Subject: Metal-gear micro servo for our own label

Hello,

We sell parts to model builders and makers of small robots. Too many of our plastic-geared servos come back stripped. We want a metal-gear micro servo under our own name, 50,000 a year. It is a middle-priced product: cost matters, but returns cost us more.

It must drop into mounts that people already have. It goes base first, lead included, through a cut-out of 23.4 x 12.6 mm. Two screws of 2 to 2.5 mm hold it, 28 mm apart. The output is centred in the width, 8.5 mm from the nearer screw. There is 21 mm of room below the mounting face and 15.5 mm above it. Aim for 18 g with the lead.

Our horns have a 20-tooth, 4.8 mm spline and an M2 screw, and people press them on with a thumb, say 45 N. On 6 V we need 0.44 N m at a 10 mm horn for one second, 0.15 N m for as long as asked, and 60 degrees in 0.07 s unloaded. Travel is 180 degrees for pulses of 500 to 2,500 microseconds. The horn must still go to the commanded angle when the gears have worn a little.

Receivers supply 4.8 to 6 V, 1 A steadily and 2 A in short peaks. The lead must reach 220 mm and end in the usual three-way plug at 2.54 mm pitch. Air is 0 to 60 °C; it need not be watertight. Leave us 16 x 11 mm on a long side for a label.

Our contract maker builds small geared drives. They will pay for tooling at this volume, but they assemble by hand, without shims or matched parts, and cannot grind a bore under 3 mm.

Regards,
Product manager, model accessories

---

**What the torque does inside a 12 mm case**

The mount fixes the outside, so the load has to fit the space. At 0.44 N m the last gear, with a pitch radius of 4.5 mm, sees 0.44 / 0.0045 = 98 N along the pitch circle, or 104 N along the line of contact. The horn adds 44 N sideways at the tip of the spline. These two forces size the teeth, the bearings and the axles. The thumb's 45 N sizes the thrust path.

**Two stacks of gears beside a standing motor**

I use an 8 x 10 x 12 mm brushed motor. Lying along the case in line with the position sensor, its can, its 2.6 mm shaft and the 8.6 mm sensor add up to 23.2 mm, against 21 mm inside 1 mm walls. It would also need a right-angle stage. So the motor stands at the far end, parallel to the output, with its pinion above a deck. The sensor hangs under the deck at the output end and the board lies across the bottom.

Four stages in one row would take 5.6 + 6 + 6 + 6 = 23.6 mm between motor and output, more than the whole body. Stages two to four all have 6.0 mm centres, so the gears fold into two stacks. Gears one and three run on a fixed pin, and gear two runs on the output's own axis. Motor and output are then 11.6 mm apart.

**235 to 1 with no wheel over 10 mm**

The motor runs at 34,500 rpm. The stages are 9:47, 11:49, 11:37 and 10:30, together 235 to 1. That gives 147 rpm, or 60 degrees in 0.068 s. Behind the lead and the bridge the motor stalls at 2.5 mN m. With 0.94 assumed per mesh, 2.5 mN m x 235 x 0.78 = 0.46 N m.

Three stages would be cheaper. But the last one, at module 0.3, gives only 3:1 in a 9 mm wheel. The other two would need 8.85:1 each. Even on nine-tooth pinions that means 80 teeth, 16 mm across at module 0.2, and the largest chamber in the cover is 10.4 mm.

The modules rise with the load: 0.2, 0.2, 0.25 and 0.3. I estimate about 590 MPa at the root of the last pinion at stall, which rules out brass and plastic. All gears are case-hardening steel 16MnCr5, injection-moulded, and each wheel that carries a pinion is one piece with it. Moulding needs no run-out for a cutter between the two, so the stacks stay low. Pinions are shifted outward by half a module and wheels inward, which thickens the small pinions' roots and leaves the centres alone.

The maker cannot grind such small bores after hardening. The three compound gears therefore have 0.04 mm of play on their axles.

**Holding the axes against 104 N**

The output runs in a 5 x 8 x 2 mm ball bearing in the cover's tower and, about 9 mm below, in a phosphor bronze bush in the deck. With both loads the same way, the ball bearing takes 104 x 5.15 / 9 + 44 x 14.3 / 9 = 130 N. That is about its static rating. The bush takes up to 75 N.

The output's lower journal is a separate 1.485 mm shaft of hardened 100Cr6, pressed into the output gear. It is also the second gear's axle and turns the sensor. Its bending stress is about 75 N x 3.9 mm / 0.32 mm³ = 910 MPa, which is why it is bearing steel.

The gear pin is a bought 1.2 mm needle roller. Held only in the deck, it would see 104 x 5.15 / 0.17 = 3,150 MPa. So its upper end sits in the cover, under a small lobe beside the tower. Supported at both ends it sees about 700 MPa from the last mesh.

A push on the horn goes through the shaft's 2.2 mm collar to the bush's end face, which carries 45 N / 1.53 mm² = 29 MPa, and through the bush's flange into the deck. The sensor's wiper floats further than the output can move, so it takes no thrust.

**Sensing the horn and stopping it**

A sensor on the motor would miss all play and wear in the gears. A 5 kilohm potentiometer on the output's shaft sees them. Flats at both ends of the shaft key it to output and wiper.

A lug on the output gear runs in a groove in the cover and stops at 95 degrees each way, 5 degrees beyond the commanded travel. At stall torque its contact face in the cover carries roughly 85 MPa.

**Three magnesium castings**

Glass-filled nylon would be lighter, but the motor sheds about 1 W under lasting load and needs a case that conducts heat. Zinc casts well, but the three cases would weigh about 20 g in it, more than the whole mass target. In aluminium A380 they would weigh about 8.2 g and bring the servo to about 20 g, 2 g too much. So they are magnesium AZ91D: 3.03 cm³ x 1.81 g/cm³ = 5.5 g.

At 50,000 a year dies pay, so all three are die-cast with drafted outsides. Seams and shaft seats are then milled, with sharp tools and the chips kept dry and away from sparks, since magnesium chips can burn. Two round lips on the middle case locate the cover. The larger one is centred on the output axis and is the datum for every shaft seat, so no shims or matched parts are needed. Four M1.4 x 20 screws go up from the base into threads in the cover.

**Current, heat and the lead**

A stall takes 1.55 A. The bridge limits current to 0.51 / (205 µA x 1,400 ohm) = 1.8 A. After about one second the controller folds a stall back to 0.55 A, which still gives 0.46 x 0.55 / 1.55 = 0.16 N m. The program has yet to be tuned on a sample.

The motor's tags and the potentiometer's legs solder straight into the board, so no cable crosses a moving joint. The lead leaves through a rubber grommet at the output end. Below it, a channel in the end wall, 1.15 to 1.3 mm deep, takes the 1.1 mm cores as the servo goes through its cut-out.

**Building and opening it**

Bush and pin are pressed into the middle case, then the motor is bonded in from below. Sensor shaft and gears one to three are stacked from above and greased. The output, with its bearing already on it, is pressed onto the shaft while an anvil holds the shaft from below. The cover goes on and the case is turned over. Potentiometer, wired board and base follow, then the screws and the label.

The base comes off once the screws are out and the label is lifted. The gears are locked in by the press on the sensor shaft, so a damaged train means a new servo.

**Check against the brief**

- Cut-out: met by the body, 23.0 x 12.3 mm with its label in 23.4 x 12.6 mm. Whether the lead folds flat enough at the grommet is to be tested.
- Mount: met, with holes at 28 mm and the output 8.5 mm from the nearer one.
- Height: met, 18.6 of 21 mm below the mounting face and 13.8 of 15.5 mm above.
- Mass: not shown yet. I calculate about 17.5 g: 5.5 g of cases, 3.7 g of steel gears, 3.9 g of motor, 2 g of lead and plug, 0.9 g of screws and 1.5 g of small parts. The board's chips, solder and grease have to fit into the last 0.5 g, so they have yet to be added up and a sample is still to be weighed. I keep the metal case for its heat path and firm seats. Magnesium costs more than aluminium, and press fits, threads and end stop have yet to be checked in the softer metal, as has its corrosion against bronze and steel.
- Spline, M2 thread and 45 N push: met, with 20 teeth at 4.8 mm, 4 mm of thread, and 29 MPa on bronze that bears over 100.
- 0.44 N m for one second: 0.46 N m calculated with a cold winding, to be tested. Missed in air of 60 °C, where copper resists 16% more: 0.46 x 3.9 ohm / 4.4 ohm = 0.41 N m. At room temperature it is probably missed too before the second is over, as the stall's own heat warms an assumed 0.5 g of copper by about 8 W x 1 s / (0.5 g x 0.39 J/gK) = 41 K. The 2 mm longer motor below has to be worked out for both; with its deeper case it adds about 1 g, which goes past the 18 g aimed for. The motor is wound to order and near the limit of its size, and the ball bearing is at about its static rating.
- 0.15 N m lasting: 0.16 N m calculated at room temperature, to be tested. Missed in air above about 70 °C - 1 W / (0.0024 m² x 12 W/m²K) = 35 °C, where the duty becomes intermittent. A thicker motor does not fit and a higher ratio would break the 0.07 s. One 2 mm longer fits, but at about 1 W x 6 / 8 mm of armature = 0.75 W the case still warms by roughly 0.75 / (0.0024 m² x 12 W/m²K) = 26 K, past the 70 °C at which the controller starts to cut the current. So the buyer must decide before release: is lasting torque at room temperature enough, with pauses in warmer air?
- 60 degrees in 0.07 s: 0.068 s calculated at full speed, to be tested, since friction may use up the margin. Missed from rest, as the rotor's run-up adds about 6 g mm² x 3,610 rad/s / 2.5 mN m = 9 ms. The buyer must say which is meant; from rest it takes a faster motor.
- Travel: met, 180 degrees, with the stops 5 degrees beyond each end. The response to the pulses is to be tested with the program.
- Angle with worn gears: the loop corrects it, to be tested. I estimate 1.1 degrees of free play at the horn with the motor held.
- Supply: 1.8 A at most in peaks and under 1 A lasting, both calculated, to be tested with the program.
- Lead and plug: met, 250 mm for 220 mm.
- Label: met, 18.2 x 13.2 mm for 16 x 11 mm.
- Air: the grease's drag at 0 °C is still to be tested; for 60 °C see the torques.
- Stripping: the last pinion's 590 MPa has yet to be held against the moulded steel's fatigue strength.
- Maker's limits: no small bore is ground. How the hardened motor pinion and output gear keep their press bores to size has yet to be settled.
- Cost: not costed.

Three weak spots remain. The end stop has no buffer, so a horn driven hard past its travel strikes metal on metal; that blow must be worked out, and lug and groove enlarged if need be. The grommet is the only seal against dust and water. And on a supply that takes no current back, a load that drives the servo may lift the voltage to 7.5 V before the bridge brakes, still to be tested. The buyer must say whether the receivers bear that; if not, the limit comes down.

design.py (build123d, millimetres) builds the pieces and their assembly, and ends with product, the parts list, where each made piece names the folder of its shop programs. Its other words: bodies: what moves as one, the first standing still; joins: how the copies of a body hold; joints: a tree, each at 0 in the pose drawn; couples: gears, screws, belts and cables; cables: drawn only; order: each copy with the way it comes from, and how far; show: about six seconds of the product at work; stands: false if it is held, hung or bolted down; mounted: what a wall, door or bench holds; yearly: how many are made in a year; spec: the ratings, loads, sizes and flows of such a product; drives: what moves each axis; tools: tool points with their payload; tolerances: datums, sizes and fits that matter, by piece. Part 1 of 2:

FILE: design.py
"""A0090 micro servo: die-cast case, four spur stages, brushed motor, potentiometer and control board.

Servo axes: X along the case toward the output end, Y across it, Z up from the base along the output.
"""
from collections import namedtuple
from math import acos, cos, pi, radians, sin, tan

from build123d import *


# Case, outside
LENGTH, WIDTH = 23.0, 12.2
LOWER_SEAM, COVER_SEAM, EAR_TOP, SHOULDER = 9.5, 18.6, 21.0, 24.0
TOWER_TOP, LOBE_TOP, PIP_TOP, SPLINE_TOP = 28.7, 28.9, 29.7, 32.4
DRAFT, MIDDLE_DRAFT, CORE_DRAFT = 1.0, 0.5, 3.0
CORNER_R, COVER_CORNER_R, EDGE_R, SMALL_R, SEAM_BREAK = 0.5, 0.4, 0.2, 0.15, 0.1
EAR_SPAN, EAR_WIDTH, EAR_CORNER_R = 32.0, 11.4, 0.3
EAR_PITCH, EAR_HOLE_D, EAR_SLOT = 28.0, 3.1, 1.7  # the two-hole mount of 9 g servos
TOWER_D, TOWER_FILLET, TOWER_HOLE_D = 11.3, 0.4, 5.5
LOBE_D, LOBE_FLAT, PIP_D = 5.0, 1.6, 2.3
RELIEF_X, RELIEF_Y, RELIEF_R = 8.6, 3.3, 1.3
RELIEF_DEPTH = {-1: 0.8, 1: 2.2}  # motor end, output end
LABEL_LENGTH, LABEL_HEIGHT, LABEL_BOTTOM, FILM = 18.2, 13.2, 3.6, 0.1

# Gear train, 235 to 1, greased. z and width are the wheel's, and the backlash comes off its teeth
Stage = namedtuple("Stage", "module pinion wheel z width backlash")
STAGES = {
    1: Stage(0.2, 9, 47, 18.1, 0.8, 0.05),
    2: Stage(0.2, 11, 49, 19.15, 0.8, 0.04),
    3: Stage(0.25, 11, 37, 20.25, 1.5, 0.02),
    4: Stage(0.3, 10, 30, 22.0, 2.5, 0.02),
}
# Pinions are shifted out, wheels in. With the play of their bores the short tips run free on centres 0.04 under or over size
PRESSURE_ANGLE, SHIFT, ADDENDUM, DEDENDUM = 20.0, 0.5, 0.95, 1.25
CENTRES = {n: s.module * (s.pinion + s.wheel) / 2 for n, s in STAGES.items()}
RATIO = {n: s.wheel / s.pinion for n, s in STAGES.items()}
OUTPUT_X, OUTPUT_Z = 5.5, STAGES[4].z
PIN_X = OUTPUT_X - CENTRES[4]
MOTOR_X = PIN_X - CENTRES[1]
GEAR_TOP = {1: 20.2, 2: 21.85, 3: 24.6}  # each of the two stacks has 0.15 of end play
MOTOR_PINION_Z, MOTOR_PINION_LENGTH = 17.9, 1.6
PIN_D, PIN_LENGTH, PIN_Z, PIN_POINT = 1.2, 12.0, 16.1, 0.15
PIN_GRIP, PIN_PLAY = 0.015, 0.02  # gear pin and motor shaft are bought to size, so their fits lie in the holes
BUSH_BORE, BUSH_PLAY, GEAR_PLAY = 1.5, 0.015, 0.04
SHAFT_D = BUSH_BORE - BUSH_PLAY
GEAR_BORE = {1: PIN_D + GEAR_PLAY, 2: SHAFT_D + GEAR_PLAY, 3: PIN_D + GEAR_PLAY}
SMALL_LEAD_IN, LEAD_IN = 0.1, 0.3

# Output: the 4.8 mm, 20 tooth spline of 9 g servo horns, with an M2 horn screw
SPLINE_D, SPLINE_ROOT_D, SPLINE_TEETH, SPLINE_LAND = 4.8, 4.35, 20, 0.1
HORN_SCREW_D, HORN_SCREW_PITCH, HORN_THREAD, HORN_DRILL_DEPTH = 2.0, 0.4, 4.0, 5.0
TRAVEL, STOP_ANGLE = 90, 95  # each way from the middle
LUG_R, LUG_WIDTH, LUG_TIP_R, LUG_TOP, GROOVE_TOP = 4.0, 2.0, 4.9, 26.0, 26.2
HUB_D, RIM_D, HOLLOW_DEPTH = 3.2, 6.4, 1.7  # the hollow under the output gear
BEARING_BORE, BEARING_D, BEARING_WIDTH, BEARING_Z = 5.0, 8.0, 2.0, 26.1  # ball bearing MR85
INNER_RING_D, COLLAR_D, JOURNAL_TOP, JOURNAL_GRIP = 6.0, 5.8, 28.4, 0.005
JOURNAL_D = BEARING_BORE + JOURNAL_GRIP
END_PLAY = 0.1  # of the output, between the bush below and the cover's shoulder above
BEARING_SEAT_TOP = BEARING_Z + BEARING_WIDTH + END_PLAY

# Sensor shaft: alike at both ends, with a thrust collar in the middle
SHAFT_LENGTH, SHAFT_POINT, FLAT_X, FLAT_LENGTH = 13.6, 0.3, 0.5, 1.8
SHAFT_COLLAR_D, SHAFT_COLLAR = 2.2, 0.4
SHAFT_Z = STAGES[2].z - SHAFT_COLLAR / 2
SOCKET_DEPTH = SHAFT_Z + SHAFT_LENGTH / 2 - OUTPUT_Z
SOCKET_D, SOCKET_ROUND, KEY_GRIP = 1.49, 2.4, 0.012  # the output gear's socket is round at its mouth, and D-shaped and tight beyond
BUSH_TOP = STAGES[2].z - SHAFT_COLLAR
BUSH_D, BUSH_GRIP, BUSH_NECK_D, BUSH_Z = 3.0, 0.04, 2.2, 15.6
BUSH_FLANGE_D, BUSH_FLANGE, FLANGE_SEAT_D = 3.8, 0.5, 4.0

# Case, inside
WALL, ROOM_R, FLOOR_R, SHELF = 1.0, 0.8, 0.5, 3.2
DECK_TOP, DECK_UNDER, BOSS_UNDER, THRUST_D = 17.9, 17.0, 14.9, 2.4
CHAMBER_D = {OUTPUT_X: 10.4, PIN_X: 10.2, MOTOR_X: 8.4}  # in the cover, round each axis
CHAMBER_TOP = {OUTPUT_X: 20.6, PIN_X: 23.1, MOTOR_X: 23.1}
RECESS_D = {OUTPUT_X: 8.4, PIN_X: 9.8, MOTOR_X: 6.4}  # in the middle case, round each axis
LIP_PLAY, LIP_HEIGHT = {OUTPUT_X: 0.02, MOTOR_X: 0.1}, 0.4
LIP_D, LIP_Z = {x: CHAMBER_D[x] - play for x, play in LIP_PLAY.items()}, COVER_SEAM + LIP_HEIGHT / 2
TOWER_BORE_D, LOBE_BORE_D, CEILING = 10.0, 4.1, 24.7
BEARING_RELIEF_D, BEARING_RELIEF, PIN_HOLE_TOP = 6.6, 0.1, 28.4
PARTITION_X, POT_BOSS_D, WEB_WIDTH = -0.9, 5.8, 3.0
POST_X, POST_Y = 8.8, 3.4  # where the corner posts round the screws begin
TONGUE_LENGTH, TONGUE_X, TONGUE_Y, TONGUE_HEIGHT, TONGUE_PLAY = 6.0, 3.8, 5.6, 0.5, 0.04
REBATE_LENGTH, REBATE_R, REBATE_DEPTH = 7.7, 1.1, 0.6
INSULATOR_LENGTH, INSULATOR_WIDTH, INSULATOR_R = 13.8, 8.2, 0.8

# Case screws: M1.4 pan heads to JCIS 10-70
SCREW_X, SCREW_Y, SCREW_HEAD_D, SCREW_HEAD = 10.2, 4.7, 2.0, 0.5
SCREW_D, SCREW_PITCH, SCREW_LENGTH, SCREW_THREAD = 1.4, 0.3, 20.0, 6.0
SCREW_HOLE_D, TAP_DEPTH, TAP_DRILL_DEPTH = 1.5, 4.1, 4.6
CORNERS = [(end, side) for end in (-1, 1) for side in (-1, 1)]
SCREWS = [(end * SCREW_X, side * SCREW_Y) for end, side in CORNERS]

# Motor, potentiometer and board
MOTOR_D, MOTOR_FLATS, MOTOR_LENGTH, MOTOR_CORNER_R, MOTOR_PLAY = 10.0, 8.0, 12.0, 1.6, 0.1
MOTOR_BOSS_D, MOTOR_BOSS, MOTOR_TAIL_D, MOTOR_TAIL = 4.0, 0.7, 2.6, 1.0
MOTOR_SHAFT_D, MOTOR_SHAFT, MOTOR_END_WALL, MOTOR_CAP, ROTOR_PLAY = 1.0, 2.6, 0.6, 1.2, 0.03
ARMATURE_D, ARMATURE_LENGTH, COMMUTATOR_D, AIR_GAP = 6.4, 6.0, 2.0, 0.2
TAG_Y, TAG_HOLE_D, TIN, PROUD = 3.1, 1.0, 0.3, 0.6  # tags and legs: their strip, and how far they pass the board
POT_WIDTH, POT_HEIGHT, POT_TAB_X, POT_ROTOR_D, WIPER_D = 8.6, 2.6, -0.2, 3.0, 6.6
POT_PILOT_D, POT_PILOT, PILOT_DEPTH, POT_PEG_X, POT_PEG_D, PEG_DEPTH = 4.0, 0.5, 0.6, 2.0, 1.0, 1.0
WIPER_FLOAT, POT_KEY_LENGTH, POT_KEY_GRIP = 0.2, 1.3, 0.02  # the wiper floats further each way than the output can move
LEG_X, LEG_PITCH, LEG_WIDTH, LEG_HOLE_D = 0.3, 2.0, 1.2, 0.8
BOARD_THICKNESS, BOARD_ENDS, BOARD_Y, BOARD_R = 0.8, (-9.8, 9.4), 4.5, 0.5
BOARD_SHOULDERS, BOARD_NOTCH_Y, BOARD_HOLE_D = (-8.1, 8.35), 2.7, 2.8
BOARD_TOP = DECK_UNDER - MOTOR_LENGTH
BOARD_Z = BOARD_TOP - BOARD_THICKNESS
TAIL_FLOOR, TAIL_PLAY = BOARD_TOP - 0.3, 0.15  # the motor's room in the bottom case

# Lead, grommet and plug
WIRE_D, WIRE_PITCH, PAD_X, PAD_PITCH, CORE_HOLE_D = 1.1, 1.15, 8.0, 1.3, 0.7
WIRE_Z = BOARD_TOP + WIRE_D / 2
CHANNEL_WIDTH, SILL_X, SILL_R = 4.4, 9.15, 0.7  # the channel in the end wall, and the inside of the sill behind it
GROMMET_X, GROMMET_WIDTH, NOSE_Z = 8.8, 6.1, 7.4
GROMMET_SQUEEZE, WIRE_SQUEEZE = 0.2, 0.2
PLUG_LENGTH, PLUG_WIDTH, PLUG_HEIGHT, PLUG_PITCH = 14.0, 7.9, 2.6, 2.54  # JR servo plug
COIL_X, COIL_Y, COIL_R, COIL_RISE, COIL_EIGHTHS = -4.5, 19.0, 10.5, 1.3, 25
PLUG_AT = (-15.0, 33.5, PLUG_HEIGHT / 2)

ON_BASE = (Align.CENTER, Align.CENTER, Align.MIN)
HANGING = (Align.CENTER, Align.CENTER, Align.MAX)
UPSIDE_DOWN = (180, 0, 0)


def lean(height, angle):
    return height * tan(radians(angle))


def polar(r, angle):
    return r * cos(angle), r * sin(angle)


def drafted(sketch, height, angle):
    """A sketch extruded up (or down, by a negative height), narrowing on its way by the draft angle."""
    start = Plane(origin=(0, 0, sketch.faces()[0].center().Z), z_dir=(0, 0, height))
    with BuildPart() as body:
        extrude(sketch, amount=abs(height), dir=start.z_dir)
        draft(body.faces().filter_by(Axis.Z, reverse=True), start, angle)
    return body.part


def drilled(d, depth, lead_in=0.0):
    """A blind hole with its lead-in and drill point, from the origin along +Z."""
    mouth = [(d / 2 + lead_in, 0), (d / 2, lead_in)] if lead_in else [(d / 2, 0)]
    with BuildPart() as hole:
        with BuildSketch(Plane.XZ):
            Polygon((0, 0), *mouth, (d / 2, depth), (0, depth + lean(d / 2, 20)), align=None)
        revolve(axis=Axis.Z)
    return hole.part


def gear_outline(module, teeth, shift, backlash=0.0):
    """Involute teeth with round roots, one of them on +X."""
    alpha, step = radians(PRESSURE_ANGLE), 2 * pi / teeth
    pitch_r = module * teeth / 2
    base_r, tip_r, root_r = pitch_r * cos(alpha), pitch_r + module * (shift + ADDENDUM), pitch_r + module * (shift - DEDENDUM)
    foot_r = max(base_r, root_r + 0.2 * module)
    thickness = module * (pi / 2 + 2 * shift * tan(alpha)) - backlash
    radii = [foot_r + (tip_r - foot_r) * (k / 4) ** 1.5 for k in range(5)]
    rolls = [acos(base_r / r) for r in radii]
    flank = [(r, thickness / (2 * pitch_r) + tan(alpha) - alpha - tan(roll) + roll) for r, roll in zip(radii, rolls)]
    with BuildSketch() as outline:
        with BuildLine():
            for middle in (k * step for k in range(teeth)):
                rise = Spline([polar(r, middle - half) for r, half in flank])
                fall = Spline([polar(r, middle + half) for r, half in reversed(flank)])
                ThreePointArc(rise @ 1, polar(tip_r, middle), fall @ 0)
                ThreePointArc(fall @ 1, polar(root_r, middle + step / 2), polar(foot_r, middle + step - flank[0][1]))
        make_face()
    return outline.sketch


def room_outline(post_x, post_y, inset, end=None, r=ROOM_R):
    """The inside of the case, between its four corner posts; end cuts it short at the output end."""
    x, y = LENGTH / 2 - WALL - inset, WIDTH / 2 - WALL - inset
    with BuildSketch() as outline:
        with Locations((-x, 0)):
            Rectangle(x + (end or x), 2 * (post_y - inset), align=(Align.MIN, Align.CENTER))
        Rectangle(2 * (post_x - inset), 2 * y)
        fillet(outline.vertices(), r)
    return outline.sketch


def shaft_key(grip):
    """The D-shaped hole for an end of the sensor shaft, tight by grip."""
    with BuildSketch() as outline:
        Circle((SHAFT_D - grip) / 2)
        split(bisect_by=Plane.YZ.offset(FLAT_X - grip / 2), keep=Keep.BOTTOM)
    return outline.sketch


def motor_outline(grow=0.0):
    with BuildSketch() as outline:
        Circle(MOTOR_D / 2 + grow)
        Rectangle(MOTOR_FLATS + 2 * grow, 2 * MOTOR_D, mode=Mode.INTERSECT)
        fillet(outline.vertices(), MOTOR_CORNER_R + grow)
    return outline.sketch


# Top cover: its origin is the middle of its seam.
COVER_LENGTH = LENGTH - 2 * lean(COVER_SEAM - LOWER_SEAM, MIDDLE_DRAFT)
COVER_WIDTH = WIDTH - 2 * lean(COVER_SEAM - LOWER_SEAM, MIDDLE_DRAFT)


def turret(d, top, foot_fillet, edge_r):
    """A drafted round on the cover's shoulder, with a fillet at its foot and a root sunk in the roof."""
    foot, top = SHOULDER - COVER_SEAM, top - COVER_SEAM
    foot_r = d / 2 + lean(top - foot, DRAFT)
    root_r = foot_r + foot_fillet
    with BuildPart() as body:
        with BuildSketch(Plane.XZ) as half:
            Polygon((0, foot - WALL), (root_r + lean(WALL, CORE_DRAFT), foot - WALL), (root_r, foot), (foot_r, foot), (d / 2, top), (0, top), align=None)
            fillet(half.vertices().sort_by_distance((foot_r, foot))[0], foot_fillet)
            fillet(half.vertices().sort_by_distance((d / 2, top))[0], edge_r)
        revolve(axis=Axis.Z)
    return body.part


def cover_skin(stock=0.0):
    """The cover's outside, with machining stock under the seam."""
    seam, more = Plane.XY.offset(-stock), 2 * lean(stock, DRAFT)
    with BuildSketch(seam) as footprint:
        RectangleRounded(COVER_LENGTH + more, COVER_WIDTH + more, COVER_CORNER_R)

    with BuildSketch(seam) as plan:
        Rectangle(EAR_SPAN + more, EAR_WIDTH + more)
        with GridLocations(EAR_PITCH, 0, 2, 1):
            Circle((EAR_HOLE_D - more) / 2, mode=Mode.SUBTRACT)
        with GridLocations(EAR_SPAN, 0, 2, 1):
            Rectangle(EAR_SPAN - EAR_PITCH, EAR_SLOT - more, mode=Mode.SUBTRACT)
        fillet([v for v in plan.vertices() if abs(v.X) > EAR_PITCH / 2], EAR_CORNER_R)
    with BuildPart() as ears:
        add(drafted(plan.sketch, EAR_TOP - COVER_SEAM + stock, DRAFT))
        fillet(ears.edges().group_by(Axis.Z)[-1], SMALL_R)

    # The tower's fillet runs out at the cover's sides
    with BuildPart() as tower:
        with Locations((OUTPUT_X, 0)):
            add(turret(TOWER_D, TOWER_TOP, TOWER_FILLET, EDGE_R))
        add(drafted(footprint.sketch, PIP_TOP - COVER_SEAM, DRAFT), mode=Mode.INTERSECT)

    # The lobe stands a little above the tower, ends in a flat toward the output, and carries the pip
    with BuildPart() as lobe:
        add(turret(LOBE_D, LOBE_TOP, SMALL_R, SMALL_R))
        split(bisect_by=Plane((LOBE_FLAT, 0, LOBE_TOP - COVER_SEAM), z_dir=(1, 0, lean(1, DRAFT))), keep=Keep.BOTTOM)
        with Locations((0, 0, LOBE_TOP - COVER_SEAM)):
            Cone(PIP_D / 2 + lean(PIP_TOP - LOBE_TOP, CORE_DRAFT), PIP_D / 2, PIP_TOP - LOBE_TOP, align=ON_BASE)
        fillet(lobe.edges(Select.LAST).filter_by(GeomType.CIRCLE), SMALL_R)

    with BuildPart() as skin:
        add(drafted(footprint.sketch, SHOULDER - COVER_SEAM + stock, DRAFT))
        fillet(skin.edges().group_by(Axis.Z)[-1], EDGE_R)
        add([ears.part, tower.part])
        with Locations((PIN_X, 0)):
            add(lobe.part)
    return skin.part


def make_top_cover():
    with BuildPart() as cover:
        add(cover_skin())
        # Gear chambers, and the insides of tower and lobe
        bores = [(x, d, CHAMBER_TOP[x]) for x, d in CHAMBER_D.items()] + [(OUTPUT_X, TOWER_BORE_D, CEILING), (PIN_X, LOBE_BORE_D, CEILING)]
        # Bearing seat, its relief for the inner ring, and the hole for the spline
        bores += [(OUTPUT_X, BEARING_D, BEARING_SEAT_TOP), (OUTPUT_X, BEARING_RELIEF_D, BEARING_SEAT_TOP + BEARING_RELIEF), (OUTPUT_X, TOWER_HOLE_D, PIP_TOP)]
        for x, d, top in bores:
            with Locations((x, 0)):
                Cylinder(d / 2, top - COVER_SEAM, align=ON_BASE, mode=Mode.SUBTRACT)
        with Locations((OUTPUT_X, 0, CEILING - COVER_SEAM)):
            Cone(BEARING_D / 2 + LEAD_IN, BEARING_D / 2, LEAD_IN, align=ON_BASE, mode=Mode.SUBTRACT)
        # The ends of this groove stop the output gear's lug
        with BuildSketch():
            with BuildLine():
                lug_path = CenterArc((OUTPUT_X, 0), LUG_R, -STOP_ANGLE, 2 * STOP_ANGLE)
            SlotArc(lug_path, LUG_WIDTH)
        extrude(amount=GROOVE_TOP - COVER_SEAM, mode=Mode.SUBTRACT)
        # Seat of the gear pin, under the pip
        with Locations((PIN_X, 0, CEILING - COVER_SEAM)):
            add(drilled(PIN_D + PIN_PLAY, PIN_HOLE_TOP - CEILING, SMALL_LEAD_IN), mode=Mode.SUBTRACT)
        # Four M1.4 threads
        with Locations(*SCREWS):
            Cylinder(SCREW_D / 2, TAP_DEPTH, align=ON_BASE, mode=Mode.SUBTRACT)
            add(drilled(SCREW_D - SCREW_PITCH, TAP_DRILL_DEPTH), mode=Mode.SUBTRACT)
    return cover.part


# Middle case: its origin is the middle of the lower seam.
def middle_skin(top, stock=0.0):
    more = 2 * lean(stock, MIDDLE_DRAFT)
    with BuildSketch(Plane.XY.offset(-stock)) as footprint:
        RectangleRounded(LENGTH + more, WIDTH + more, CORNER_R)
    return drafted(footprint.sketch, top - LOWER_SEAM + stock, MIDDLE_DRAFT)


def sensor_room(stock=0.0):
    """The cored room under the deck, round the boss and web that carry bush and gear pin."""
    with BuildSketch(Plane.XY.offset(-WALL)) as plan:
        add(room_outline(POST_X, POST_Y, -lean(WALL, CORE_DRAFT)))
        split(bisect_by=Plane.YZ.offset(PARTITION_X), keep=Keep.TOP)
        fillet(plan.vertices().group_by(Axis.X)[0], 1.5 * ROOM_R)
    with BuildSketch(Plane.XY.offset(BOSS_UNDER - LOWER_SEAM - stock)) as boss:
        with Locations((OUTPUT_X, 0)):
            Circle(POT_BOSS_D / 2 - lean(stock, CORE_DRAFT))
            Rectangle(CENTRES[4] + WALL, WEB_WIDTH - 2 * lean(stock, CORE_DRAFT), align=(Align.MAX, Align.CENTER))
    with BuildPart() as room:
        add(drafted(plan.sketch, DECK_UNDER - LOWER_SEAM + WALL, CORE_DRAFT))
        fillet(room.edges().group_by(Axis.Z)[-1], 0.7 * FLOOR_R)
        add(drafted(boss.sketch, DECK_TOP - BOSS_UNDER, -CORE_DRAFT), mode=Mode.SUBTRACT)
    return room.part


def make_middle_case():
    seam, deck, boss, thrust = (z - LOWER_SEAM for z in (COVER_SEAM, DECK_TOP, BOSS_UNDER, STAGES[1].z))
    with BuildPart() as case:
        add(middle_skin(COVER_SEAM))
        chamfer(case.edges().group_by(Axis.Z)[-1], SEAM_BREAK)
        # Two lips centre the cover on the output axis and clock it on the motor axis
        for x, d in LIP_D.items():
            with Locations((x, 0, seam)):
                Cylinder(d / 2, LIP_HEIGHT, align=ON_BASE)
        chamfer(case.edges().group_by(Axis.Z)[-1], SMALL_LEAD_IN)
        # Gear deck, with a thrust face for the first gear
        for x, d in RECESS_D.items():
            with Locations((x, 0, deck)):
                Cylinder(d / 2, seam + LIP_HEIGHT - deck, align=ON_BASE, mode=Mode.SUBTRACT)
        with Locations((PIN_X, 0, deck)):
            Cylinder(THRUST_D / 2, thrust - deck, align=ON_BASE)
        # Rooms for potentiometer and motor, and rebates for the bottom case's tongues
        add(sensor_room(), mode=Mode.SUBTRACT)
        with BuildSketch():
            with Locations((MOTOR_X, 0)):
                add(motor_outline(MOTOR_PLAY))
        extrude(amount=DECK_UNDER - LOWER_SEAM, mode=Mode.SUBTRACT)
        with BuildSketch():
            with Locations((TONGUE_X, 0)):
                RectangleRounded(REBATE_LENGTH, 2 * TONGUE_Y, REBATE_R)
        extrude(amount=REBATE_DEPTH, mode=Mode.SUBTRACT)
        # Seats of motor, gear pin and bush
        with Locations((MOTOR_X, 0, deck)):
            Hole(MOTOR_BOSS_D / 2)
        with Locations((PIN_X, 0, thrust)):
            add(drilled(PIN_D - PIN_GRIP, STAGES[1].z - PIN_Z, SMALL_LEAD_IN), rotation=UPSIDE_DOWN, mode=Mode.SUBTRACT)
        with Locations((OUTPUT_X, 0, deck)):
            CounterBoreHole(BUSH_D / 2, FLANGE_SEAT_D / 2, BUSH_FLANGE, deck - boss)
        # The potentiometer's pilot and peg, and the screw passages
        with Locations((OUTPUT_X, 0, boss)):
            Cylinder(POT_PILOT_D / 2, PILOT_DEPTH, align=ON_BASE, mode=Mode.SUBTRACT)
        with Locations((POT_PEG_X, 0, boss)):
            add(drilled(POT_PEG_D, PEG_DEPTH), mode=Mode.SUBTRACT)
        with Locations(*SCREWS):
            Hole(SCREW_HOLE_D / 2)
    return case.part


# Bottom case: its origin is the middle of the base.
def end_wall_x(z):
    """The inside of the bottom case's end wall, which goes on down to the base as the floor of the lead's channel."""
    return LENGTH / 2 - WALL - lean(LOWER_SEAM - z, CORE_DRAFT)


def lead_channel(top):
    """Open from the base to the rim. The lead folds into it when the servo goes through its mounting cut-out."""
    with BuildPart() as channel:
        for z in (0, top):
            with BuildSketch(Plane.XY.offset(z)):
                with Locations((end_wall_x(z), 0)):
                    Rectangle(3 * WALL, CHANNEL_WIDTH + 2 * lean(LOWER_SEAM - z, DRAFT), align=(Align.MIN, Align.CENTER))
        loft(ruled=True)
    return channel.part


def bottom_skin(top):
    more = 2 * lean(top - LOWER_SEAM, DRAFT)
    with BuildSketch(Plane.XY.offset(top)) as rim:
        RectangleRounded(LENGTH + more, WIDTH + more, CORNER_R)
    with BuildPart() as skin:
        add(drafted(rim.sketch, -top, DRAFT))
        fillet(skin.edges().group_by(Axis.Z)[0], EDGE_R)
        # Corner reliefs for the screw heads
        for end, side in CORNERS:
            with BuildSketch(Plane.XY.offset(RELIEF_DEPTH[end]), mode=Mode.PRIVATE) as seat:
                with Locations((end * (RELIEF_X + WIDTH / 2), side * (RELIEF_Y + WIDTH / 2))):
                    RectangleRounded(WIDTH, WIDTH, RELIEF_R)
            add(drafted(seat.sketch, -SHELF, -CORE_DRAFT), mode=Mode.SUBTRACT)
        # Channel for the lead
        add(lead_channel(top), mode=Mode.SUBTRACT)
    return skin.part


def board_room():
    """The cored room of the bottom case; under the board its corner posts widen round the reliefs, and a sill closes the channel."""
    inset = lean(LOWER_SEAM - SHELF, CORE_DRAFT)
    with BuildSketch(Plane.XY.offset(LOWER_SEAM + WALL)) as upper:
        add(room_outline(POST_X, POST_Y, -lean(WALL, CORE_DRAFT)))
    with BuildSketch(Plane.XY.offset(SHELF)) as lower:
        add(room_outline(RELIEF_X - WALL + inset, RELIEF_Y - WALL + inset, inset, SILL_X, SILL_R))
    with BuildPart() as room:
        add(drafted(upper.sketch, SHELF - LOWER_SEAM - WALL, CORE_DRAFT))
        add(drafted(lower.sketch, WALL - SHELF, CORE_DRAFT))
        fillet(room.edges().group_by(Axis.Z)[0], FLOOR_R)
    return room.part


def make_bottom_case():
    with BuildPart() as case:
        add(bottom_skin(LOWER_SEAM))
        chamfer(case.edges().group_by(Axis.Z)[-1], SEAM_BREAK)
        # A tongue on each long wall enters the middle case
        with Locations((TONGUE_X, 0, LOWER_SEAM)):
            Box(TONGUE_LENGTH, 2 * (TONGUE_Y - TONGUE_PLAY), TONGUE_HEIGHT, align=ON_BASE)
        chamfer(case.edges().group_by(Axis.Z)[-1], SMALL_LEAD_IN)
        add(board_room(), mode=Mode.SUBTRACT)
        # Room for the motor's tail, and screw passages
        with BuildSketch(Plane.XY.offset(TAIL_FLOOR)):
            with Locations((MOTOR_X, 0)):
                add(motor_outline(TAIL_PLAY))
        extrude(amount=LOWER_SEAM - TAIL_FLOOR, mode=Mode.SUBTRACT)
        with Locations(*SCREWS):
            Hole(SCREW_HOLE_D / 2)
    return case.part


# Gears stand on their undersides. Gear n is the wheel of stage n, in one with the pinion of stage n + 1
def pinion_turn(n, toward):
    """The turn at which stage n's pinion meshes with its wheel, from which it lies that way."""
    return (toward + 180 + 180 / STAGES[n].pinion + toward * RATIO[n]) % (360 / STAGES[n].pinion)


PINION_TURN = {1: pinion_turn(1, 180), 2: pinion_turn(2, 180), 3: pinion_turn(3, 0), 4: pinion_turn(4, 180)}


def gear_blank(n):
    own, following = STAGES[n], STAGES[n + 1]
    with BuildPart() as gear:
        extrude(gear_outline(own.module, own.wheel, -SHIFT, own.backlash), amount=own.width)
        with BuildSketch(Plane.XY.offset(own.width)):
            add(gear_outline(following.module, following.pinion, SHIFT), rotation=PINION_TURN[n + 1])
        extrude(amount=GEAR_TOP[n] - own.z - own.width)
    return gear.part


def bored(blank, bore):
    """A gear with its bore, which has a lead-in at the underside, where its shaft enters."""
    with BuildPart() as gear:
        add(blank)
        add(drilled(bore, blank.bounding_box().size.Z, SMALL_LEAD_IN), mode=Mode.SUBTRACT)
    return gear.part


def motor_pinion_blank():
    with BuildPart() as gear:
        extrude(gear_outline(STAGES[1].module, STAGES[1].pinion, SHIFT), amount=MOTOR_PINION_LENGTH)
    return gear.part


def make_motor_pinion():
    return bored(motor_pinion_blank(), MOTOR_SHAFT_D - PIN_GRIP)


def make_first_gear():
    return bored(gear_blank(1), GEAR_BORE[1])


def make_second_gear():
    return bored(gear_blank(2), GEAR_BORE[2])


def make_third_gear():
    return bored(gear_blank(3), GEAR_BORE[3])


def output_blank(stock=0.0):
    """Gear, stop lug, collar, journal and spline in one, with grinding stock on the journal."""
    stage = STAGES[4]
    lug, collar, journal, top = (z - OUTPUT_Z for z in (LUG_TOP, BEARING_Z, JOURNAL_TOP, SPLINE_TOP))
    step, land = 2 * pi / SPLINE_TEETH, SPLINE_LAND / SPLINE_D
    tooth = [(SPLINE_D / 2, -land), (SPLINE_D / 2, land), (SPLINE_ROOT_D / 2, step / 2 - land), (SPLINE_ROOT_D / 2, step / 2 + land)]
    with BuildPart() as gear:
        extrude(gear_outline(stage.module, stage.wheel, -SHIFT, stage.backlash), amount=stage.width)
        Cylinder(COLLAR_D / 2, collar, align=ON_BASE)
        Cylinder(JOURNAL_D / 2 + stock, journal, align=ON_BASE)
        chamfer(gear.edges().group_by(Axis.Z)[-1], SMALL_LEAD_IN + stock)
        # A hollow between hub and rim evens the walls
        with BuildSketch(mode=Mode.PRIVATE) as hollow:
            Circle(RIM_D / 2)
            Circle(HUB_D / 2, mode=Mode.SUBTRACT)
        add(drafted(hollow.sketch, HOLLOW_DEPTH, DRAFT), mode=Mode.SUBTRACT)
        # The stop lug stands over the teeth that never mesh. Its flanks match the groove's ends, its tip clears the groove's wall
        with BuildSketch(Plane.XY.offset(stage.width)):
            SlotCenterPoint((LUG_R / 2, 0), (LUG_R, 0), LUG_WIDTH)
            Circle(LUG_TIP_R, mode=Mode.INTERSECT)
        extrude(amount=lug - stage.width)
        with BuildSketch(Plane.XY.offset(journal)):
            Polygon(*[polar(r, k * step + angle) for k in range(SPLINE_TEETH) for r, angle in tooth], align=None)
        extrude(amount=top - journal)
    return gear.part


def make_output_gear():
    with BuildPart() as gear:
        add(output_blank())
        # Socket of the sensor shaft: the round mouth takes the side load, the D turns the shaft, the floor takes a push
        add(drilled(SOCKET_D, SOCKET_ROUND, SMALL_LEAD_IN), mode=Mode.SUBTRACT)
        extrude(shaft_key(KEY_GRIP), amount=SOCKET_DEPTH, mode=Mode.SUBTRACT)
        with Locations((0, 0, SPLINE_TOP - OUTPUT_Z)):
            CounterSinkHole(HORN_SCREW_D / 2, HORN_SCREW_D / 2 + SMALL_LEAD_IN, HORN_THREAD, 90)
            add(drilled(HORN_SCREW_D - HORN_SCREW_PITCH, HORN_DRILL_DEPTH), rotation=UPSIDE_DOWN, mode=Mode.SUBTRACT)
    return gear.part


# Stands on the bush by its collar, and is the second gear's axle and the output's lower journal.
# One flat keys it to the output gear, the other to the potentiometer. Its origin is its middle
def make_sensor_shaft():
    with BuildPart() as shaft:
        Cylinder(SHAFT_D / 2, SHAFT_LENGTH)
        chamfer(shaft.edges().filter_by(GeomType.CIRCLE), SHAFT_POINT)
        Cylinder(SHAFT_COLLAR_D / 2, SHAFT_COLLAR)
        with Locations(*[(FLAT_X, 0, end * SHAFT_LENGTH / 2) for end in (-1, 1)]):
            Box(SHAFT_D, SHAFT_D, 2 * FLAT_LENGTH, align=(Align.MIN, Align.CENTER, Align.CENTER), mode=Mode.SUBTRACT)
    return shaft.part


# Lower bearing of the output. The end of its neck takes a push on the spline, and its flange passes that to the deck
def make_bush():
    flange, length = DECK_TOP - BUSH_Z, BUSH_TOP - BUSH_Z
    with BuildPart() as bush:
        Cylinder((BUSH_D + BUSH_GRIP) / 2, flange, align=ON_BASE)
        chamfer(bush.edges().group_by(Axis.Z)[0], LEAD_IN)
        with Locations((0, 0, flange)):
            Cylinder(BUSH_FLANGE_D / 2, BUSH_FLANGE, align=HANGING)
        Cylinder(BUSH_NECK_D / 2, length, align=ON_BASE)
        with Locations((0, 0, length)):
            CounterSinkHole(BUSH_BORE / 2, BUSH_BORE / 2 + SMALL_LEAD_IN, counter_sink_angle=90)
    return bush.part


def grommet_openings():
    """The groove that holds the board's end, and above it the slot that grips the three cores; from the base."""
    with BuildPart() as openings:
        with Locations((BOARD_ENDS[1], 0, BOARD_Z)):
            Box(LENGTH, GROMMET_WIDTH, BOARD_THICKNESS, align=(Align.MAX, Align.CENTER, Align.MIN))
        with Locations((LENGTH / 2, 0, BOARD_TOP)):
            Box(LENGTH + BOARD_ENDS[1], 2 * WIRE_PITCH + WIRE_D - WIRE_SQUEEZE, WIRE_D - WIRE_SQUEEZE, align=(Align.MAX, Align.CENTER, Align.MIN))
    return openings.part


# Stands on the sill behind the end wall. Its nose shuts the channel above the lead, and the middle case presses on it.
# Drawn free, from the middle of the base
def make_grommet():
    top = LOWER_SEAM + GROMMET_SQUEEZE
    with BuildPart() as grommet:
        with BuildSketch(Plane.XZ):
            Polygon((GROMMET_X, SHELF), (end_wall_x(SHELF), SHELF), (end_wall_x(top), top), (GROMMET_X, top), align=None)
        extrude(amount=GROMMET_WIDTH / 2, both=True)
        fillet(grommet.edges().sort_by(SortBy.LENGTH)[-2:], FLOOR_R)
        with Locations((GROMMET_X, 0, NOSE_Z)):
            Box(LENGTH / 2 - SEAM_BREAK - GROMMET_X, CHANNEL_WIDTH + GROMMET_SQUEEZE, top - NOSE_Z, align=(Align.MIN, Align.CENTER, Align.MIN))
        add(grommet_openings(), mode=Mode.SUBTRACT)
    return grommet.part


def board_outline():
    with BuildSketch() as outline:
        with Locations((sum(BOARD_ENDS) / 2, 0)):
            Rectangle(BOARD_ENDS[1] - BOARD_ENDS[0], 2 * BOARD_NOTCH_Y)
        with Locations((sum(BOARD_SHOULDERS) / 2, 0)):
            Rectangle(BOARD_SHOULDERS[1] - BOARD_SHOULDERS[0], 2 * BOARD_Y)
        fillet(outline.vertices(), BOARD_R)
    return outline.sketch


# Lies against the motor's brush cap, soldered to its tags and to the potentiometer's legs.
# Its far end sits in the grommet, and its shoulders behind the corner posts
def make_control_board():
    with BuildPart() as board:
        extrude(board_outline(), amount=BOARD_THICKNESS)
        with Locations((MOTOR_X, 0)):
            Hole(BOARD_HOLE_D / 2)
            with GridLocations(0, 2 * TAG_Y, 1, 2):
                Hole(TAG_HOLE_D / 2)
        with Locations((LEG_X, 0)), GridLocations(0, LEG_PITCH, 1, 3):
            Hole(LEG_HOLE_D / 2)
        with Locations((PAD_X, 0)), GridLocations(0, PAD_PITCH, 1, 3):
            Hole(CORE_HOLE_D / 2)
    return board.part


def make_insulator():
    with BuildPart() as film:
        with BuildSketch():
            RectangleRounded(INSULATOR_LENGTH, INSULATOR_WIDTH, INSULATOR_R)
        extrude(amount=FILM)
    return film.part


def make_label():
    with BuildPart() as film:
        Box(LABEL_LENGTH, LABEL_HEIGHT, FILM, align=ON_BASE)
    return film.part


# Bought parts
# The brush cap, on which the board lies, is plastic, and is drawn in one with the steel can
def make_motor():
    """Can, magnets and brush cap; origin on the front face."""
    with BuildPart() as motor:
        extrude(motor_outline(), amount=-MOTOR_LENGTH)
        fillet(motor.edges().group_by(Axis.Z)[-1], LEAD_IN)
        Cylinder(MOTOR_BOSS_D / 2, MOTOR_BOSS, align=ON_BASE)
        chamfer(motor.edges().group_by(Axis.Z)[-1], LEAD_IN)
        with Locations((0, 0, -MOTOR_LENGTH)):
            Cylinder(MOTOR_TAIL_D / 2, MOTOR_TAIL, align=HANGING)
            with GridLocations(0, 2 * TAG_Y, 1, 2):
                Box(0.8 * TAG_HOLE_D, TIN, BOARD_THICKNESS + PROUD, align=HANGING)
        with Locations((0, 0, -MOTOR_END_WALL)):
            Cylinder(ARMATURE_D / 2 + AIR_GAP, MOTOR_LENGTH - MOTOR_END_WALL - MOTOR_CAP, align=HANGING, mode=Mode.SUBTRACT)
        Hole((MOTOR_SHAFT_D + ROTOR_PLAY) / 2)
    return motor.part


def make_motor_rotor():
    """Shaft, three wound poles and commutator."""
    shoulder = MOTOR_END_WALL + AIR_GAP / 2
    with BuildPart() as rotor:
        with Locations((0, 0, MOTOR_SHAFT)):
            Cylinder(MOTOR_SHAFT_D / 2, MOTOR_SHAFT + MOTOR_LENGTH + MOTOR_TAIL - AIR_GAP, align=HANGING)
        chamfer(rotor.edges().filter_by(GeomType.CIRCLE), SMALL_LEAD_IN)
        with BuildSketch(Plane.XY.offset(-3 * MOTOR_END_WALL)):
            Circle(ARMATURE_D / 2)
            with PolarLocations(ARMATURE_D / 2, 3):
                SlotOverall(ARMATURE_D - COMMUTATOR_D - 2 * AIR_GAP, 0.9, mode=Mode.SUBTRACT)
        extrude(amount=-ARMATURE_LENGTH)
        with Locations((0, 0, -shoulder)):
            Cylinder(COMMUTATOR_D / 2, MOTOR_LENGTH - MOTOR_CAP - shoulder - AIR_GAP / 2, align=HANGING)
    return rotor.part


def make_potentiometer():
    """Body with track, pilot, peg and three legs; origin on its seating face."""
    with BuildPart() as pot:
        with BuildSketch():
            Circle(POT_WIDTH / 2)
            with Locations((POT_TAB_X - OUTPUT_X, 0)):
                RectangleRounded(OUTPUT_X - POT_TAB_X, 3 * LEG_PITCH + 2 * TIN, 0.5, align=(Align.MIN, Align.CENTER))
        extrude(amount=-POT_HEIGHT)
        Cylinder(POT_PILOT_D / 2 - 0.02, POT_PILOT, align=ON_BASE)
        with Locations((POT_PEG_X - OUTPUT_X, 0)):
            Cylinder(POT_PEG_D / 2 - 0.05, POT_PILOT, align=ON_BASE)
        chamfer(pot.edges().group_by(Axis.Z)[-1], SMALL_LEAD_IN)
        with Locations((LEG_X - OUTPUT_X, 0)), GridLocations(0, LEG_PITCH, 1, 3):
            Box(TIN, LEG_WIDTH, BOSS_UNDER - BOARD_TOP, align=HANGING)
            Box(TIN, LEG_WIDTH / 2, BOSS_UNDER - BOARD_Z + PROUD, align=HANGING)
        Hole(POT_ROTOR_D / 2 + ROTOR_PLAY)
        with Locations((0, 0, -POT_HEIGHT / 2)):
            Cylinder(WIPER_D / 2 + AIR_GAP, WALL + 2 * WIPER_FLOAT, mode=Mode.SUBTRACT)
    return pot.part


def make_potentiometer_rotor():
    """Wiper disc. A countersunk round mouth leads to the D-hole, which grips the sensor shaft without lost motion."""
    with BuildPart() as rotor:
        Cylinder(POT_ROTOR_D / 2, POT_HEIGHT, align=HANGING)
        with Locations((0, 0, -POT_HEIGHT / 2)):
            Cylinder(WIPER_D / 2, WALL)
        extrude(shaft_key(POT_KEY_GRIP), amount=-POT_HEIGHT, mode=Mode.SUBTRACT)
        add(drilled(BUSH_BORE + SMALL_LEAD_IN, POT_HEIGHT - POT_KEY_LENGTH, LEAD_IN), rotation=UPSIDE_DOWN, mode=Mode.SUBTRACT)
    return rotor.part


def bearing_ring(inner_d, outer_d):
    with BuildPart() as ring:
        Cylinder(outer_d / 2, BEARING_WIDTH, align=ON_BASE)
        Hole(inner_d / 2)
        chamfer(ring.edges().filter_by(GeomType.CIRCLE), SMALL_LEAD_IN)
    return ring.part


def make_bearing_inner_ring():
    return bearing_ring(BEARING_BORE, INNER_RING_D)


# Balls and cage are drawn in one with the outer ring
def make_bearing_outer_ring():
    return bearing_ring(INNER_RING_D + AIR_GAP / 2, BEARING_D)


def make_gear_pin():
    with BuildPart() as pin:
        Cylinder(PIN_D / 2, PIN_LENGTH, align=ON_BASE)
        chamfer(pin.edges().filter_by(GeomType.CIRCLE), PIN_POINT)
    return pin.part


def make_case_screw():
    """Origin under the head; the shank points down."""
    recess_r, recess_floor = 0.3 * SCREW_HEAD_D, 0.1 * SCREW_HEAD
    with BuildPart() as screw:
        Cylinder(SCREW_HEAD_D / 2, SCREW_HEAD, align=ON_BASE)
        fillet(screw.edges().group_by(Axis.Z)[-1], SCREW_HEAD / 2)
        Cylinder(SCREW_D / 2, SCREW_LENGTH, align=HANGING)
        chamfer(screw.edges().group_by(Axis.Z)[0], SCREW_PITCH / 2)
        for plane in (Plane.XZ, Plane.YZ):
            with BuildSketch(plane):
                Polygon((-recess_r / 3, recess_floor), (recess_r / 3, recess_floor), (recess_r, SCREW_HEAD), (-recess_r, SCREW_HEAD), align=None)
            extrude(amount=recess_r / 4, both=True, mode=Mode.SUBTRACT)
    return screw.part


def make_plug():
    """Three latched sockets for 0.64 square pins, keyed by two bevels; the wires enter at the origin, the pins from +X."""
    with BuildPart() as plug:
        Box(PLUG_LENGTH, PLUG_WIDTH, PLUG_HEIGHT, align=(Align.MIN, Align.CENTER, Align.CENTER))
        chamfer(plug.edges().filter_by(Axis.X).group_by(Axis.Z)[0], 0.6)
        with GridLocations(0, PLUG_PITCH, 1, 3):
            Box(4, 1.6, 1.6, mode=Mode.SUBTRACT)
            with Locations((PLUG_LENGTH, 0)):
                Box(12, 0.9, 0.9, mode=Mode.SUBTRACT)
            with Locations((PLUG_LENGTH / 2, 0, PLUG_HEIGHT / 2)):
                Box(3, 1.4, 0.8, mode=Mode.SUBTRACT)
    return plug.part


POSE = Location((0, 0, EAR_SPAN / 2), (0, 90, 0))
FROM_TOP, FROM_BASE = [1, 0, 0], [-1, 0, 0]
LABEL_PLACE = POSE * Location((0, -WIDTH / 2, LOWER_SEAM), (90 - MIDDLE_DRAFT, 0, 0)) * Location((0, LABEL_BOTTOM + LABEL_HEIGHT / 2 - LOWER_SEAM, 0))


def at(x, y, z, turn=0.0):
    return POSE * Location((x, y, z), (0, 0, turn))


def point(x, y, z):
    return [round(v, 3) for v in at(x, y, z).position]


def lead(side):
    """The way of one core from its pad, through the grommet and round the coil, to the plug. side: 1 is the left core, 0 the middle one."""
    def beside(x, y, z, heading, pitch=WIRE_PITCH):
        dx, dy = polar(1, radians(heading))
        return ["case", [round(v, 3) for v in (x - side * pitch * dy, y + side * pitch * dx, z)], [round(dx, 3), round(dy, 3), 0]]

    down, floor = [0, 0, -1], WIRE_D / 2
    way = [["case", point(PAD_X, side * PAD_PITCH, WIRE_Z), down]]
    way += [["case", point(x, side * WIRE_PITCH, WIRE_Z), down] for x in (BOARD_ENDS[1], LENGTH / 2)]
    way += [beside(WIRE_Z + 3.2, 2.8, floor, 45), beside(WIRE_Z + 4.5, 9.0, floor, 105)]
    for k in range(1, COIL_EIGHTHS + 1):
        x, y = polar(COIL_R, k * pi / 4)
        way.append(beside(COIL_X + x, COIL_Y + y, floor + COIL_RISE * (k - 1) / 8, 90 + 45 * k))
    return way + [beside(*PLUG_AT, 180, PLUG_PITCH)]

if __name__ == "__main__":
    case_screw = make_case_screw()
    assembly = Compound(children=[
        at(0, 0, LOWER_SEAM) * make_middle_case(),  # Middle case-1
        at(0, 0, COVER_SEAM) * make_top_cover(),  # Top cover-1
        at(0, 0, 0) * make_bottom_case(),  # Bottom case-1
        *[at(end * SCREW_X, side * SCREW_Y, RELIEF_DEPTH[end]) * Rot(*UPSIDE_DOWN) * case_screw for end, side in CORNERS],  # Case screw
        at(MOTOR_X, 0, DECK_UNDER) * make_motor(),  # Motor-1
        at(MOTOR_X, 0, DECK_UNDER) * make_motor_rotor(),  # Motor rotor-1
        at(MOTOR_X, 0, MOTOR_PINION_Z, PINION_TURN[1]) * make_motor_pinion(),  # Motor pinion-1
        at(PIN_X, 0, PIN_Z) * make_gear_pin(),  # Gear pin-1
        at(PIN_X, 0, STAGES[1].z) * make_first_gear(),  # First gear-1
        at(OUTPUT_X, 0, STAGES[2].z) * make_second_gear(),  # Second gear-1
        at(PIN_X, 0, STAGES[3].z) * make_third_gear(),  # Third gear-1
        at(OUTPUT_X, 0, OUTPUT_Z) * make_output_gear(),  # Output gear-1
        at(OUTPUT_X, 0, SHAFT_Z) * make_sensor_shaft(),  # Sensor shaft-1
        at(OUTPUT_X, 0, BUSH_Z) * make_bush(),  # Bush-1
        at(OUTPUT_X, 0, BEARING_Z) * make_bearing_inner_ring(),  # Bearing inner ring-1
        at(OUTPUT_X, 0, BEARING_Z) * make_bearing_outer_ring(),  # Bearing outer ring-1
        at(OUTPUT_X, 0, BOSS_UNDER) * make_potentiometer(),  # Potentiometer-1
        at(OUTPUT_X, 0, BOSS_UNDER) * make_potentiometer_rotor(),  # Potentiometer rotor-1
        at(0, 0, BOARD_Z) * make_control_board(),  # Control board-1
        at(0, 0, 0) * make_grommet(),  # Grommet-1
        at(0, 0, WALL) * make_insulator(),  # Insulator-1
        LABEL_PLACE * make_label(),  # Label-1
        Location(PLUG_AT, (0, 0, 180)) * make_plug(),  # Plug-1
    ])

MAGNESIUM, HARD_STEEL = "magnesium AZ91D", "bearing steel 100Cr6"  # the bare castings look like aluminium, hence their finish
STEEL = "case-hardening steel 16MnCr5"
MOTOR_VOLTS, MOTOR_RPM = 6, 34500
MOTOR = f"brushed iron-core DC motor 8 x 10 x 12, neodymium magnets, {MOTOR_VOLTS} V, {MOTOR_RPM} rpm, stall 2.8 mN m"
POT = "rotary potentiometer 5 kOhm, carbon track, 210 deg, push-on D-hole, floating wiper"
BEARING = "ball bearing MR85 5 x 8 x 2"
STALL_TORQUE, HORN_R = 0.44, 10
SENSE_OHMS, TRACK_ANGLE = 1400, 210  # the bridge chops at 0.51 V / (205 microamperes an ampere x SENSE_OHMS) = 1.8 A
LASTING_AMPS, WINDING_SECONDS = 0.55, 6  # what the winding bears for good, and its thermal time constant
RETURN_VOLTS = 7.5  # the motor feeds the supply only up to this; beyond it the bridge brakes
DERATE_FROM, DERATE_TO = 70, 85  # deg C of the board, between which the lasting current falls to nothing
SEAT_ZONE, FACE_BAND, LENGTH_BAND = 0.02, 0.02, 0.04

product = {
    "name": "A0090 metal gear micro servo",
    "yearly": 50000,
    "pieces": {
        "Top cover": {"folder": "top_cover", "material": MAGNESIUM, "finish": "aluminium",
                      "threads": [{"male": False, "d": SCREW_D, "pitch": SCREW_PITCH, "from": [x, y, 0], "to": [x, y, TAP_DEPTH]} for x, y in SCREWS]},
        "Middle case": {"folder": "middle_case", "material": MAGNESIUM, "finish": "aluminium"},
        "Bottom case": {"folder": "bottom_case", "material": MAGNESIUM, "finish": "aluminium"},
        "Motor pinion": {"folder": "motor_pinion", "material": STEEL, "finish": "steel"},
        "First gear": {"folder": "first_gear", "material": STEEL, "finish": "steel"},
        "Second gear": {"folder": "second_gear", "material": STEEL, "finish": "steel"},
        "Third gear": {"folder": "third_gear", "material": STEEL, "finish": "steel"},
        "Output gear": {"folder": "output_gear", "material": STEEL, "finish": "blackened steel"},
        "Sensor shaft": {"folder": "sensor_shaft", "material": HARD_STEEL, "finish": "steel"},
        "Bush": {"folder": "bush", "material": "phosphor bronze", "finish": "bronze"},
        "Control board": {"folder": "control_board", "material": "FR4", "finish": "green plastic"},
        "Grommet": {"folder": "grommet", "material": "rubber NBR", "finish": "black rubber"},
        "Insulator": {"folder": "insulator", "material": "PET", "finish": "white plastic"},
        "Label": {"folder": "label", "material": "PET", "finish": "black plastic"},
        "Case screw": {"bought": "pan head micro screw M1.4 x 20, cross recess, thread lock", "material": "steel", "finish": "blackened steel", "grams": 0.23,
                       "threads": [{"male": True, "d": SCREW_D, "pitch": SCREW_PITCH, "from": [0, 0, SCREW_THREAD - SCREW_LENGTH], "to": [0, 0, -SCREW_LENGTH]}]},
        "Gear pin": {"bought": "loose needle roller 1.2 x 12, 60 HRC, graded 0/-0.002", "material": HARD_STEEL, "finish": "steel", "grams": 0.1},
        "Motor": {"bought": MOTOR, "material": "steel", "finish": "zinc steel", "grams": 2.6},
        "Motor rotor": {"bought": MOTOR, "material": "steel", "finish": "copper", "grams": 1.3},
        "Potentiometer": {"bought": POT, "material": "PBT-GF30", "finish": "green plastic", "grams": 0.35},
        "Potentiometer rotor": {"bought": POT, "material": "acetal (POM)", "finish": "black plastic", "grams": 0.05},
        "Bearing inner ring": {"bought": BEARING, "material": HARD_STEEL, "finish": "steel", "grams": 0.1},
        "Bearing outer ring": {"bought": BEARING, "material": HARD_STEEL, "finish": "steel", "grams": 0.15},
        "Plug": {"bought": "JR servo plug, 3 way, 2.54 mm, 3 A, crimped on a 250 mm lead of 26 AWG", "material": "PA6", "finish": "black plastic", "grams": 2.0},  # with its lead
    },
    "bodies": {
        "case": ["Middle case-1"],
        "output": ["Output gear-1", "Sensor shaft-1", "Bearing inner ring-1", "Potentiometer rotor-1"],
        "third gear": ["Third gear-1"],
        "second gear": ["Second gear-1"],
        "first gear": ["First gear-1"],
        "rotor": ["Motor rotor-1", "Motor pinion-1"],
    },
    "joins": [
        ["Motor pinion-1", "Motor rotor-1", "press"],
        ["Sensor shaft-1", "Output gear-1", "press"],  # keyed by the flat, which clocks the shaft to the lug
        ["Sensor shaft-1", "Potentiometer rotor-1", "press"],
        ["Bearing inner ring-1", "Output gear-1", "press"],  # a light fit against the collar, which carries no torque
        ["Gear pin-1", "Middle case-1", "press"],
        ["Bush-1", "Middle case-1", "press"],
        ["Motor-1", "Middle case-1", "glue"],
        ["Potentiometer-1", "Middle case-1", "glue"],
        ["Control board-1", "Motor-1", "solder"],
        ["Control board-1", "Potentiometer-1", "solder"],
        ["Insulator-1", "Bottom case-1", "glue"],
        ["Label-1", "Middle case-1", "glue"],
        ["Label-1", "Bottom case-1", "glue"],  # it follows the slight crease at the seam, and is drawn flat
    ],
    "joints": [
        {"name": "output", "type": "hinge", "on": "case", "moves": "output", "at": point(OUTPUT_X, 0, BEARING_Z), "axis": FROM_TOP, "range": [-TRAVEL, TRAVEL]},  # the controller's; the lug stops it 5 further on
        {"name": "third gear", "type": "hinge", "on": "case", "moves": "third gear", "at": point(PIN_X, 0, OUTPUT_Z), "axis": FROM_TOP},
        {"name": "second gear", "type": "hinge", "on": "case", "moves": "second gear", "at": point(OUTPUT_X, 0, STAGES[3].z), "axis": FROM_TOP},
        {"name": "first gear", "type": "hinge", "on": "case", "moves": "first gear", "at": point(PIN_X, 0, STAGES[2].z), "axis": FROM_TOP},
        {"name": "rotor", "type": "hinge", "on": "case", "moves": "rotor", "at": point(MOTOR_X, 0, DECK_UNDER), "axis": FROM_TOP},
    ],
    "couples": [
        {"follows": "third gear", "drive": "output", "ratio": -RATIO[4], "between": ["Third gear-1", "Output gear-1"]},
        {"follows": "second gear", "drive": "third gear", "ratio": -RATIO[3], "between": ["Second gear-1", "Third gear-1"]},
        {"follows": "first gear", "drive": "second gear", "ratio": -RATIO[2], "between": ["First gear-1", "Second gear-1"]},
        {"follows": "rotor", "drive": "first gear", "ratio": -RATIO[1], "between": ["Motor pinion-1", "First gear-1"]},
    ],
    # Behind lead and bridge the motor stalls at 1.55 A and 2.5 mN m; x 235 x 0.78 is 0.46 N m. Unloaded, 60 degrees take 0.07 s.
    # A third of that torque lasts at room temperature; in warmer air the duty is intermittent, and the controller sees to it.
    # The output runs in the ball bearing and, 9 below it, in the bush: at stall they take up to 128 and 75 N, at the rated torque a third.
    # A push on the spline goes through the socket's floor, the shaft's collar and the bush into the deck; a pull through the ball bearing into the cover.
    "drives": [{"joint": "output", "by": ["Motor-1", "Motor rotor-1"], "rated": 0.15, "peak": STALL_TORQUE, "speed": 857, "brake": False}],
    # The tool point is the hole of the user's horn
    "tools": [{"on": "Output gear-1", "at": point(OUTPUT_X, HORN_R, SPLINE_TOP), "payload_kg": 4.5}],
    # Rail +6V: 4.8 to 6 V from the receiver by plug (3 A) and lead (2.2 A), red core, back by the brown one.
    # Rail +3V3: from regulator U3, 10 mA, for controller U1 and the potentiometer.
    # Motor: H-bridge U2 (4 A), by its two tags, soldered into the board. U2 chops at 1.8 A, which caps a reversal at full speed,
    #   and reports the current across R2 to PA1 of U1. U1 works out the winding's heat, and folds a stall back to 0.55 A after 1 s.
    #   When it stops or lowers a load, U1 has U2 short the winding, so that a supply which takes no current back is not pumped up.
    # Potentiometer: analogue input PA7 of U1, by its three legs, soldered into the board.
    # Command: pulses of 500 to 2500 microseconds on the orange core, through R1 to PA6 of U1, whose program closes the loop.
    # There is no brake, fan or stop button: cutting the supply or the pulses stops it.
    # The cores are gripped by the grommet and soldered through the board, which passes a pull on to grommet and corner posts.
    "cables": [{"d": WIRE_D, "finish": finish, "through": lead(side)} for side, finish in ((1, "brown plastic"), (0, "red plastic"), (-1, "orange plastic"))],
    "order": [
        {"put": ["Middle case-1"]},
        {"put": ["Bush-1"], "from": FROM_TOP, "travel": 6},  # a sizing ball then brings its bore back to size
        {"put": ["Gear pin-1"], "from": FROM_TOP, "travel": 6},
        {"group": "motor", "steps": [{"put": ["Motor-1", "Motor rotor-1"]}, {"put": ["Motor pinion-1"], "from": FROM_TOP, "travel": 4}]},
        {"put": ["@motor"], "from": FROM_BASE, "travel": 14},
        {"put": ["Sensor shaft-1"], "from": FROM_TOP, "travel": 9},
        {"put": ["First gear-1"], "from": FROM_TOP, "travel": 12},
        {"put": ["Second gear-1"], "from": FROM_TOP, "travel": 12},
        {"put": ["Third gear-1"], "from": FROM_TOP, "travel": 12},
        {"group": "output", "steps": [{"put": ["Output gear-1"]}, {"put": ["Bearing inner ring-1", "Bearing outer ring-1"], "from": FROM_TOP, "travel": 9}]},
        # An anvil holds the shaft from below by its free flat. The teeth are in mesh before the last 1.2, which is pressed
        {"put": ["@output"], "from": FROM_TOP, "travel": 12},
        {"put": ["Top cover-1"], "from": FROM_TOP, "travel": 16},
        # The case is turned over. The shaft's flat is in view, and the potentiometer is pushed on by its hub, toward its seat
        {"put": ["Potentiometer-1", "Potentiometer rotor-1"], "from": FROM_BASE, "travel": 14},
        # The grommet is threaded on the lead before that is soldered to the board, and slid on the board's end afterwards
        {"group": "wiring", "steps": [{"put": ["Control board-1"]}, {"put": ["Plug-1"], "from": [0, 1, 0], "travel": 5},
                                      {"put": ["Grommet-1"], "from": [0, 0, -1], "travel": 3}]},
        # The test stand then writes program, middle position and sense of rotation into U1, through TP1 and TP2
        {"put": ["@wiring"], "from": FROM_BASE, "travel": 10},
        {"group": "base", "steps": [{"put": ["Bottom case-1"]}, {"put": ["Insulator-1"], "from": FROM_TOP, "travel": 12}]},
        {"put": ["@base"], "from": FROM_BASE, "travel": 12},
        {"put": [f"Case screw-{k + 1}" for k in range(len(SCREWS))], "from": FROM_BASE, "travel": 24},
        {"put": ["Label-1"], "from": [0, -1, 0], "travel": 5},
    ],
    "show": [{"move": {"output": TRAVEL}, "seconds": 1.2}, {"move": {"output": -TRAVEL}, "seconds": 2.0},
             {"move": {"output": 45}, "seconds": 1.4}, {"move": {"output": -30}, "seconds": 0.9}, {"move": {"output": 0}, "seconds": 0.5}],
    "stands": False,
    "mounted": ["Top cover-1"],
    # The large lip and its chamber are the datum of every shaft seat, and are cut in one set-up with them. The small lip brings
    # the gear pin to its seat in the cover. The faces that set the end play are held to the cover seam.
    # Each gear is rolled against a master, and runs true to its bore within 0.02.
    "tolerances": {
        "Middle case": {"general": "ISO 2768-fH", "datums": [[-SCREW_X, RELIEF_Y, COVER_SEAM - LOWER_SEAM], [OUTPUT_X + LIP_D[OUTPUT_X] / 2, 0, LIP_Z - LOWER_SEAM]], "features": [
            {"at": [OUTPUT_X, 0, LIP_Z - LOWER_SEAM], "d": LIP_D[OUTPUT_X], "size": "js7"},
            {"at": [MOTOR_X, 0, LIP_Z - LOWER_SEAM], "d": LIP_D[MOTOR_X], "size": "js8", "position": SEAT_ZONE},
            {"at": [PIN_X, 0, DECK_UNDER - LOWER_SEAM], "d": PIN_D - PIN_GRIP, "size": "H6", "position": SEAT_ZONE},
            {"at": [MOTOR_X, 0, DECK_UNDER + MOTOR_BOSS / 2 - LOWER_SEAM], "d": MOTOR_BOSS_D, "size": "H7", "position": SEAT_ZONE},
            {"at": [OUTPUT_X, 0, DECK_UNDER - LOWER_SEAM], "d": BUSH_D, "size": "H7", "position": SEAT_ZONE},
            {"at": [PIN_X, (THRUST_D + PIN_D) / 4, STAGES[1].z - LOWER_SEAM], "place": FACE_BAND},
            {"at": [OUTPUT_X, (BUSH_D + FLANGE_SEAT_D) / 4, DECK_TOP - BUSH_FLANGE - LOWER_SEAM], "place": FACE_BAND}]},
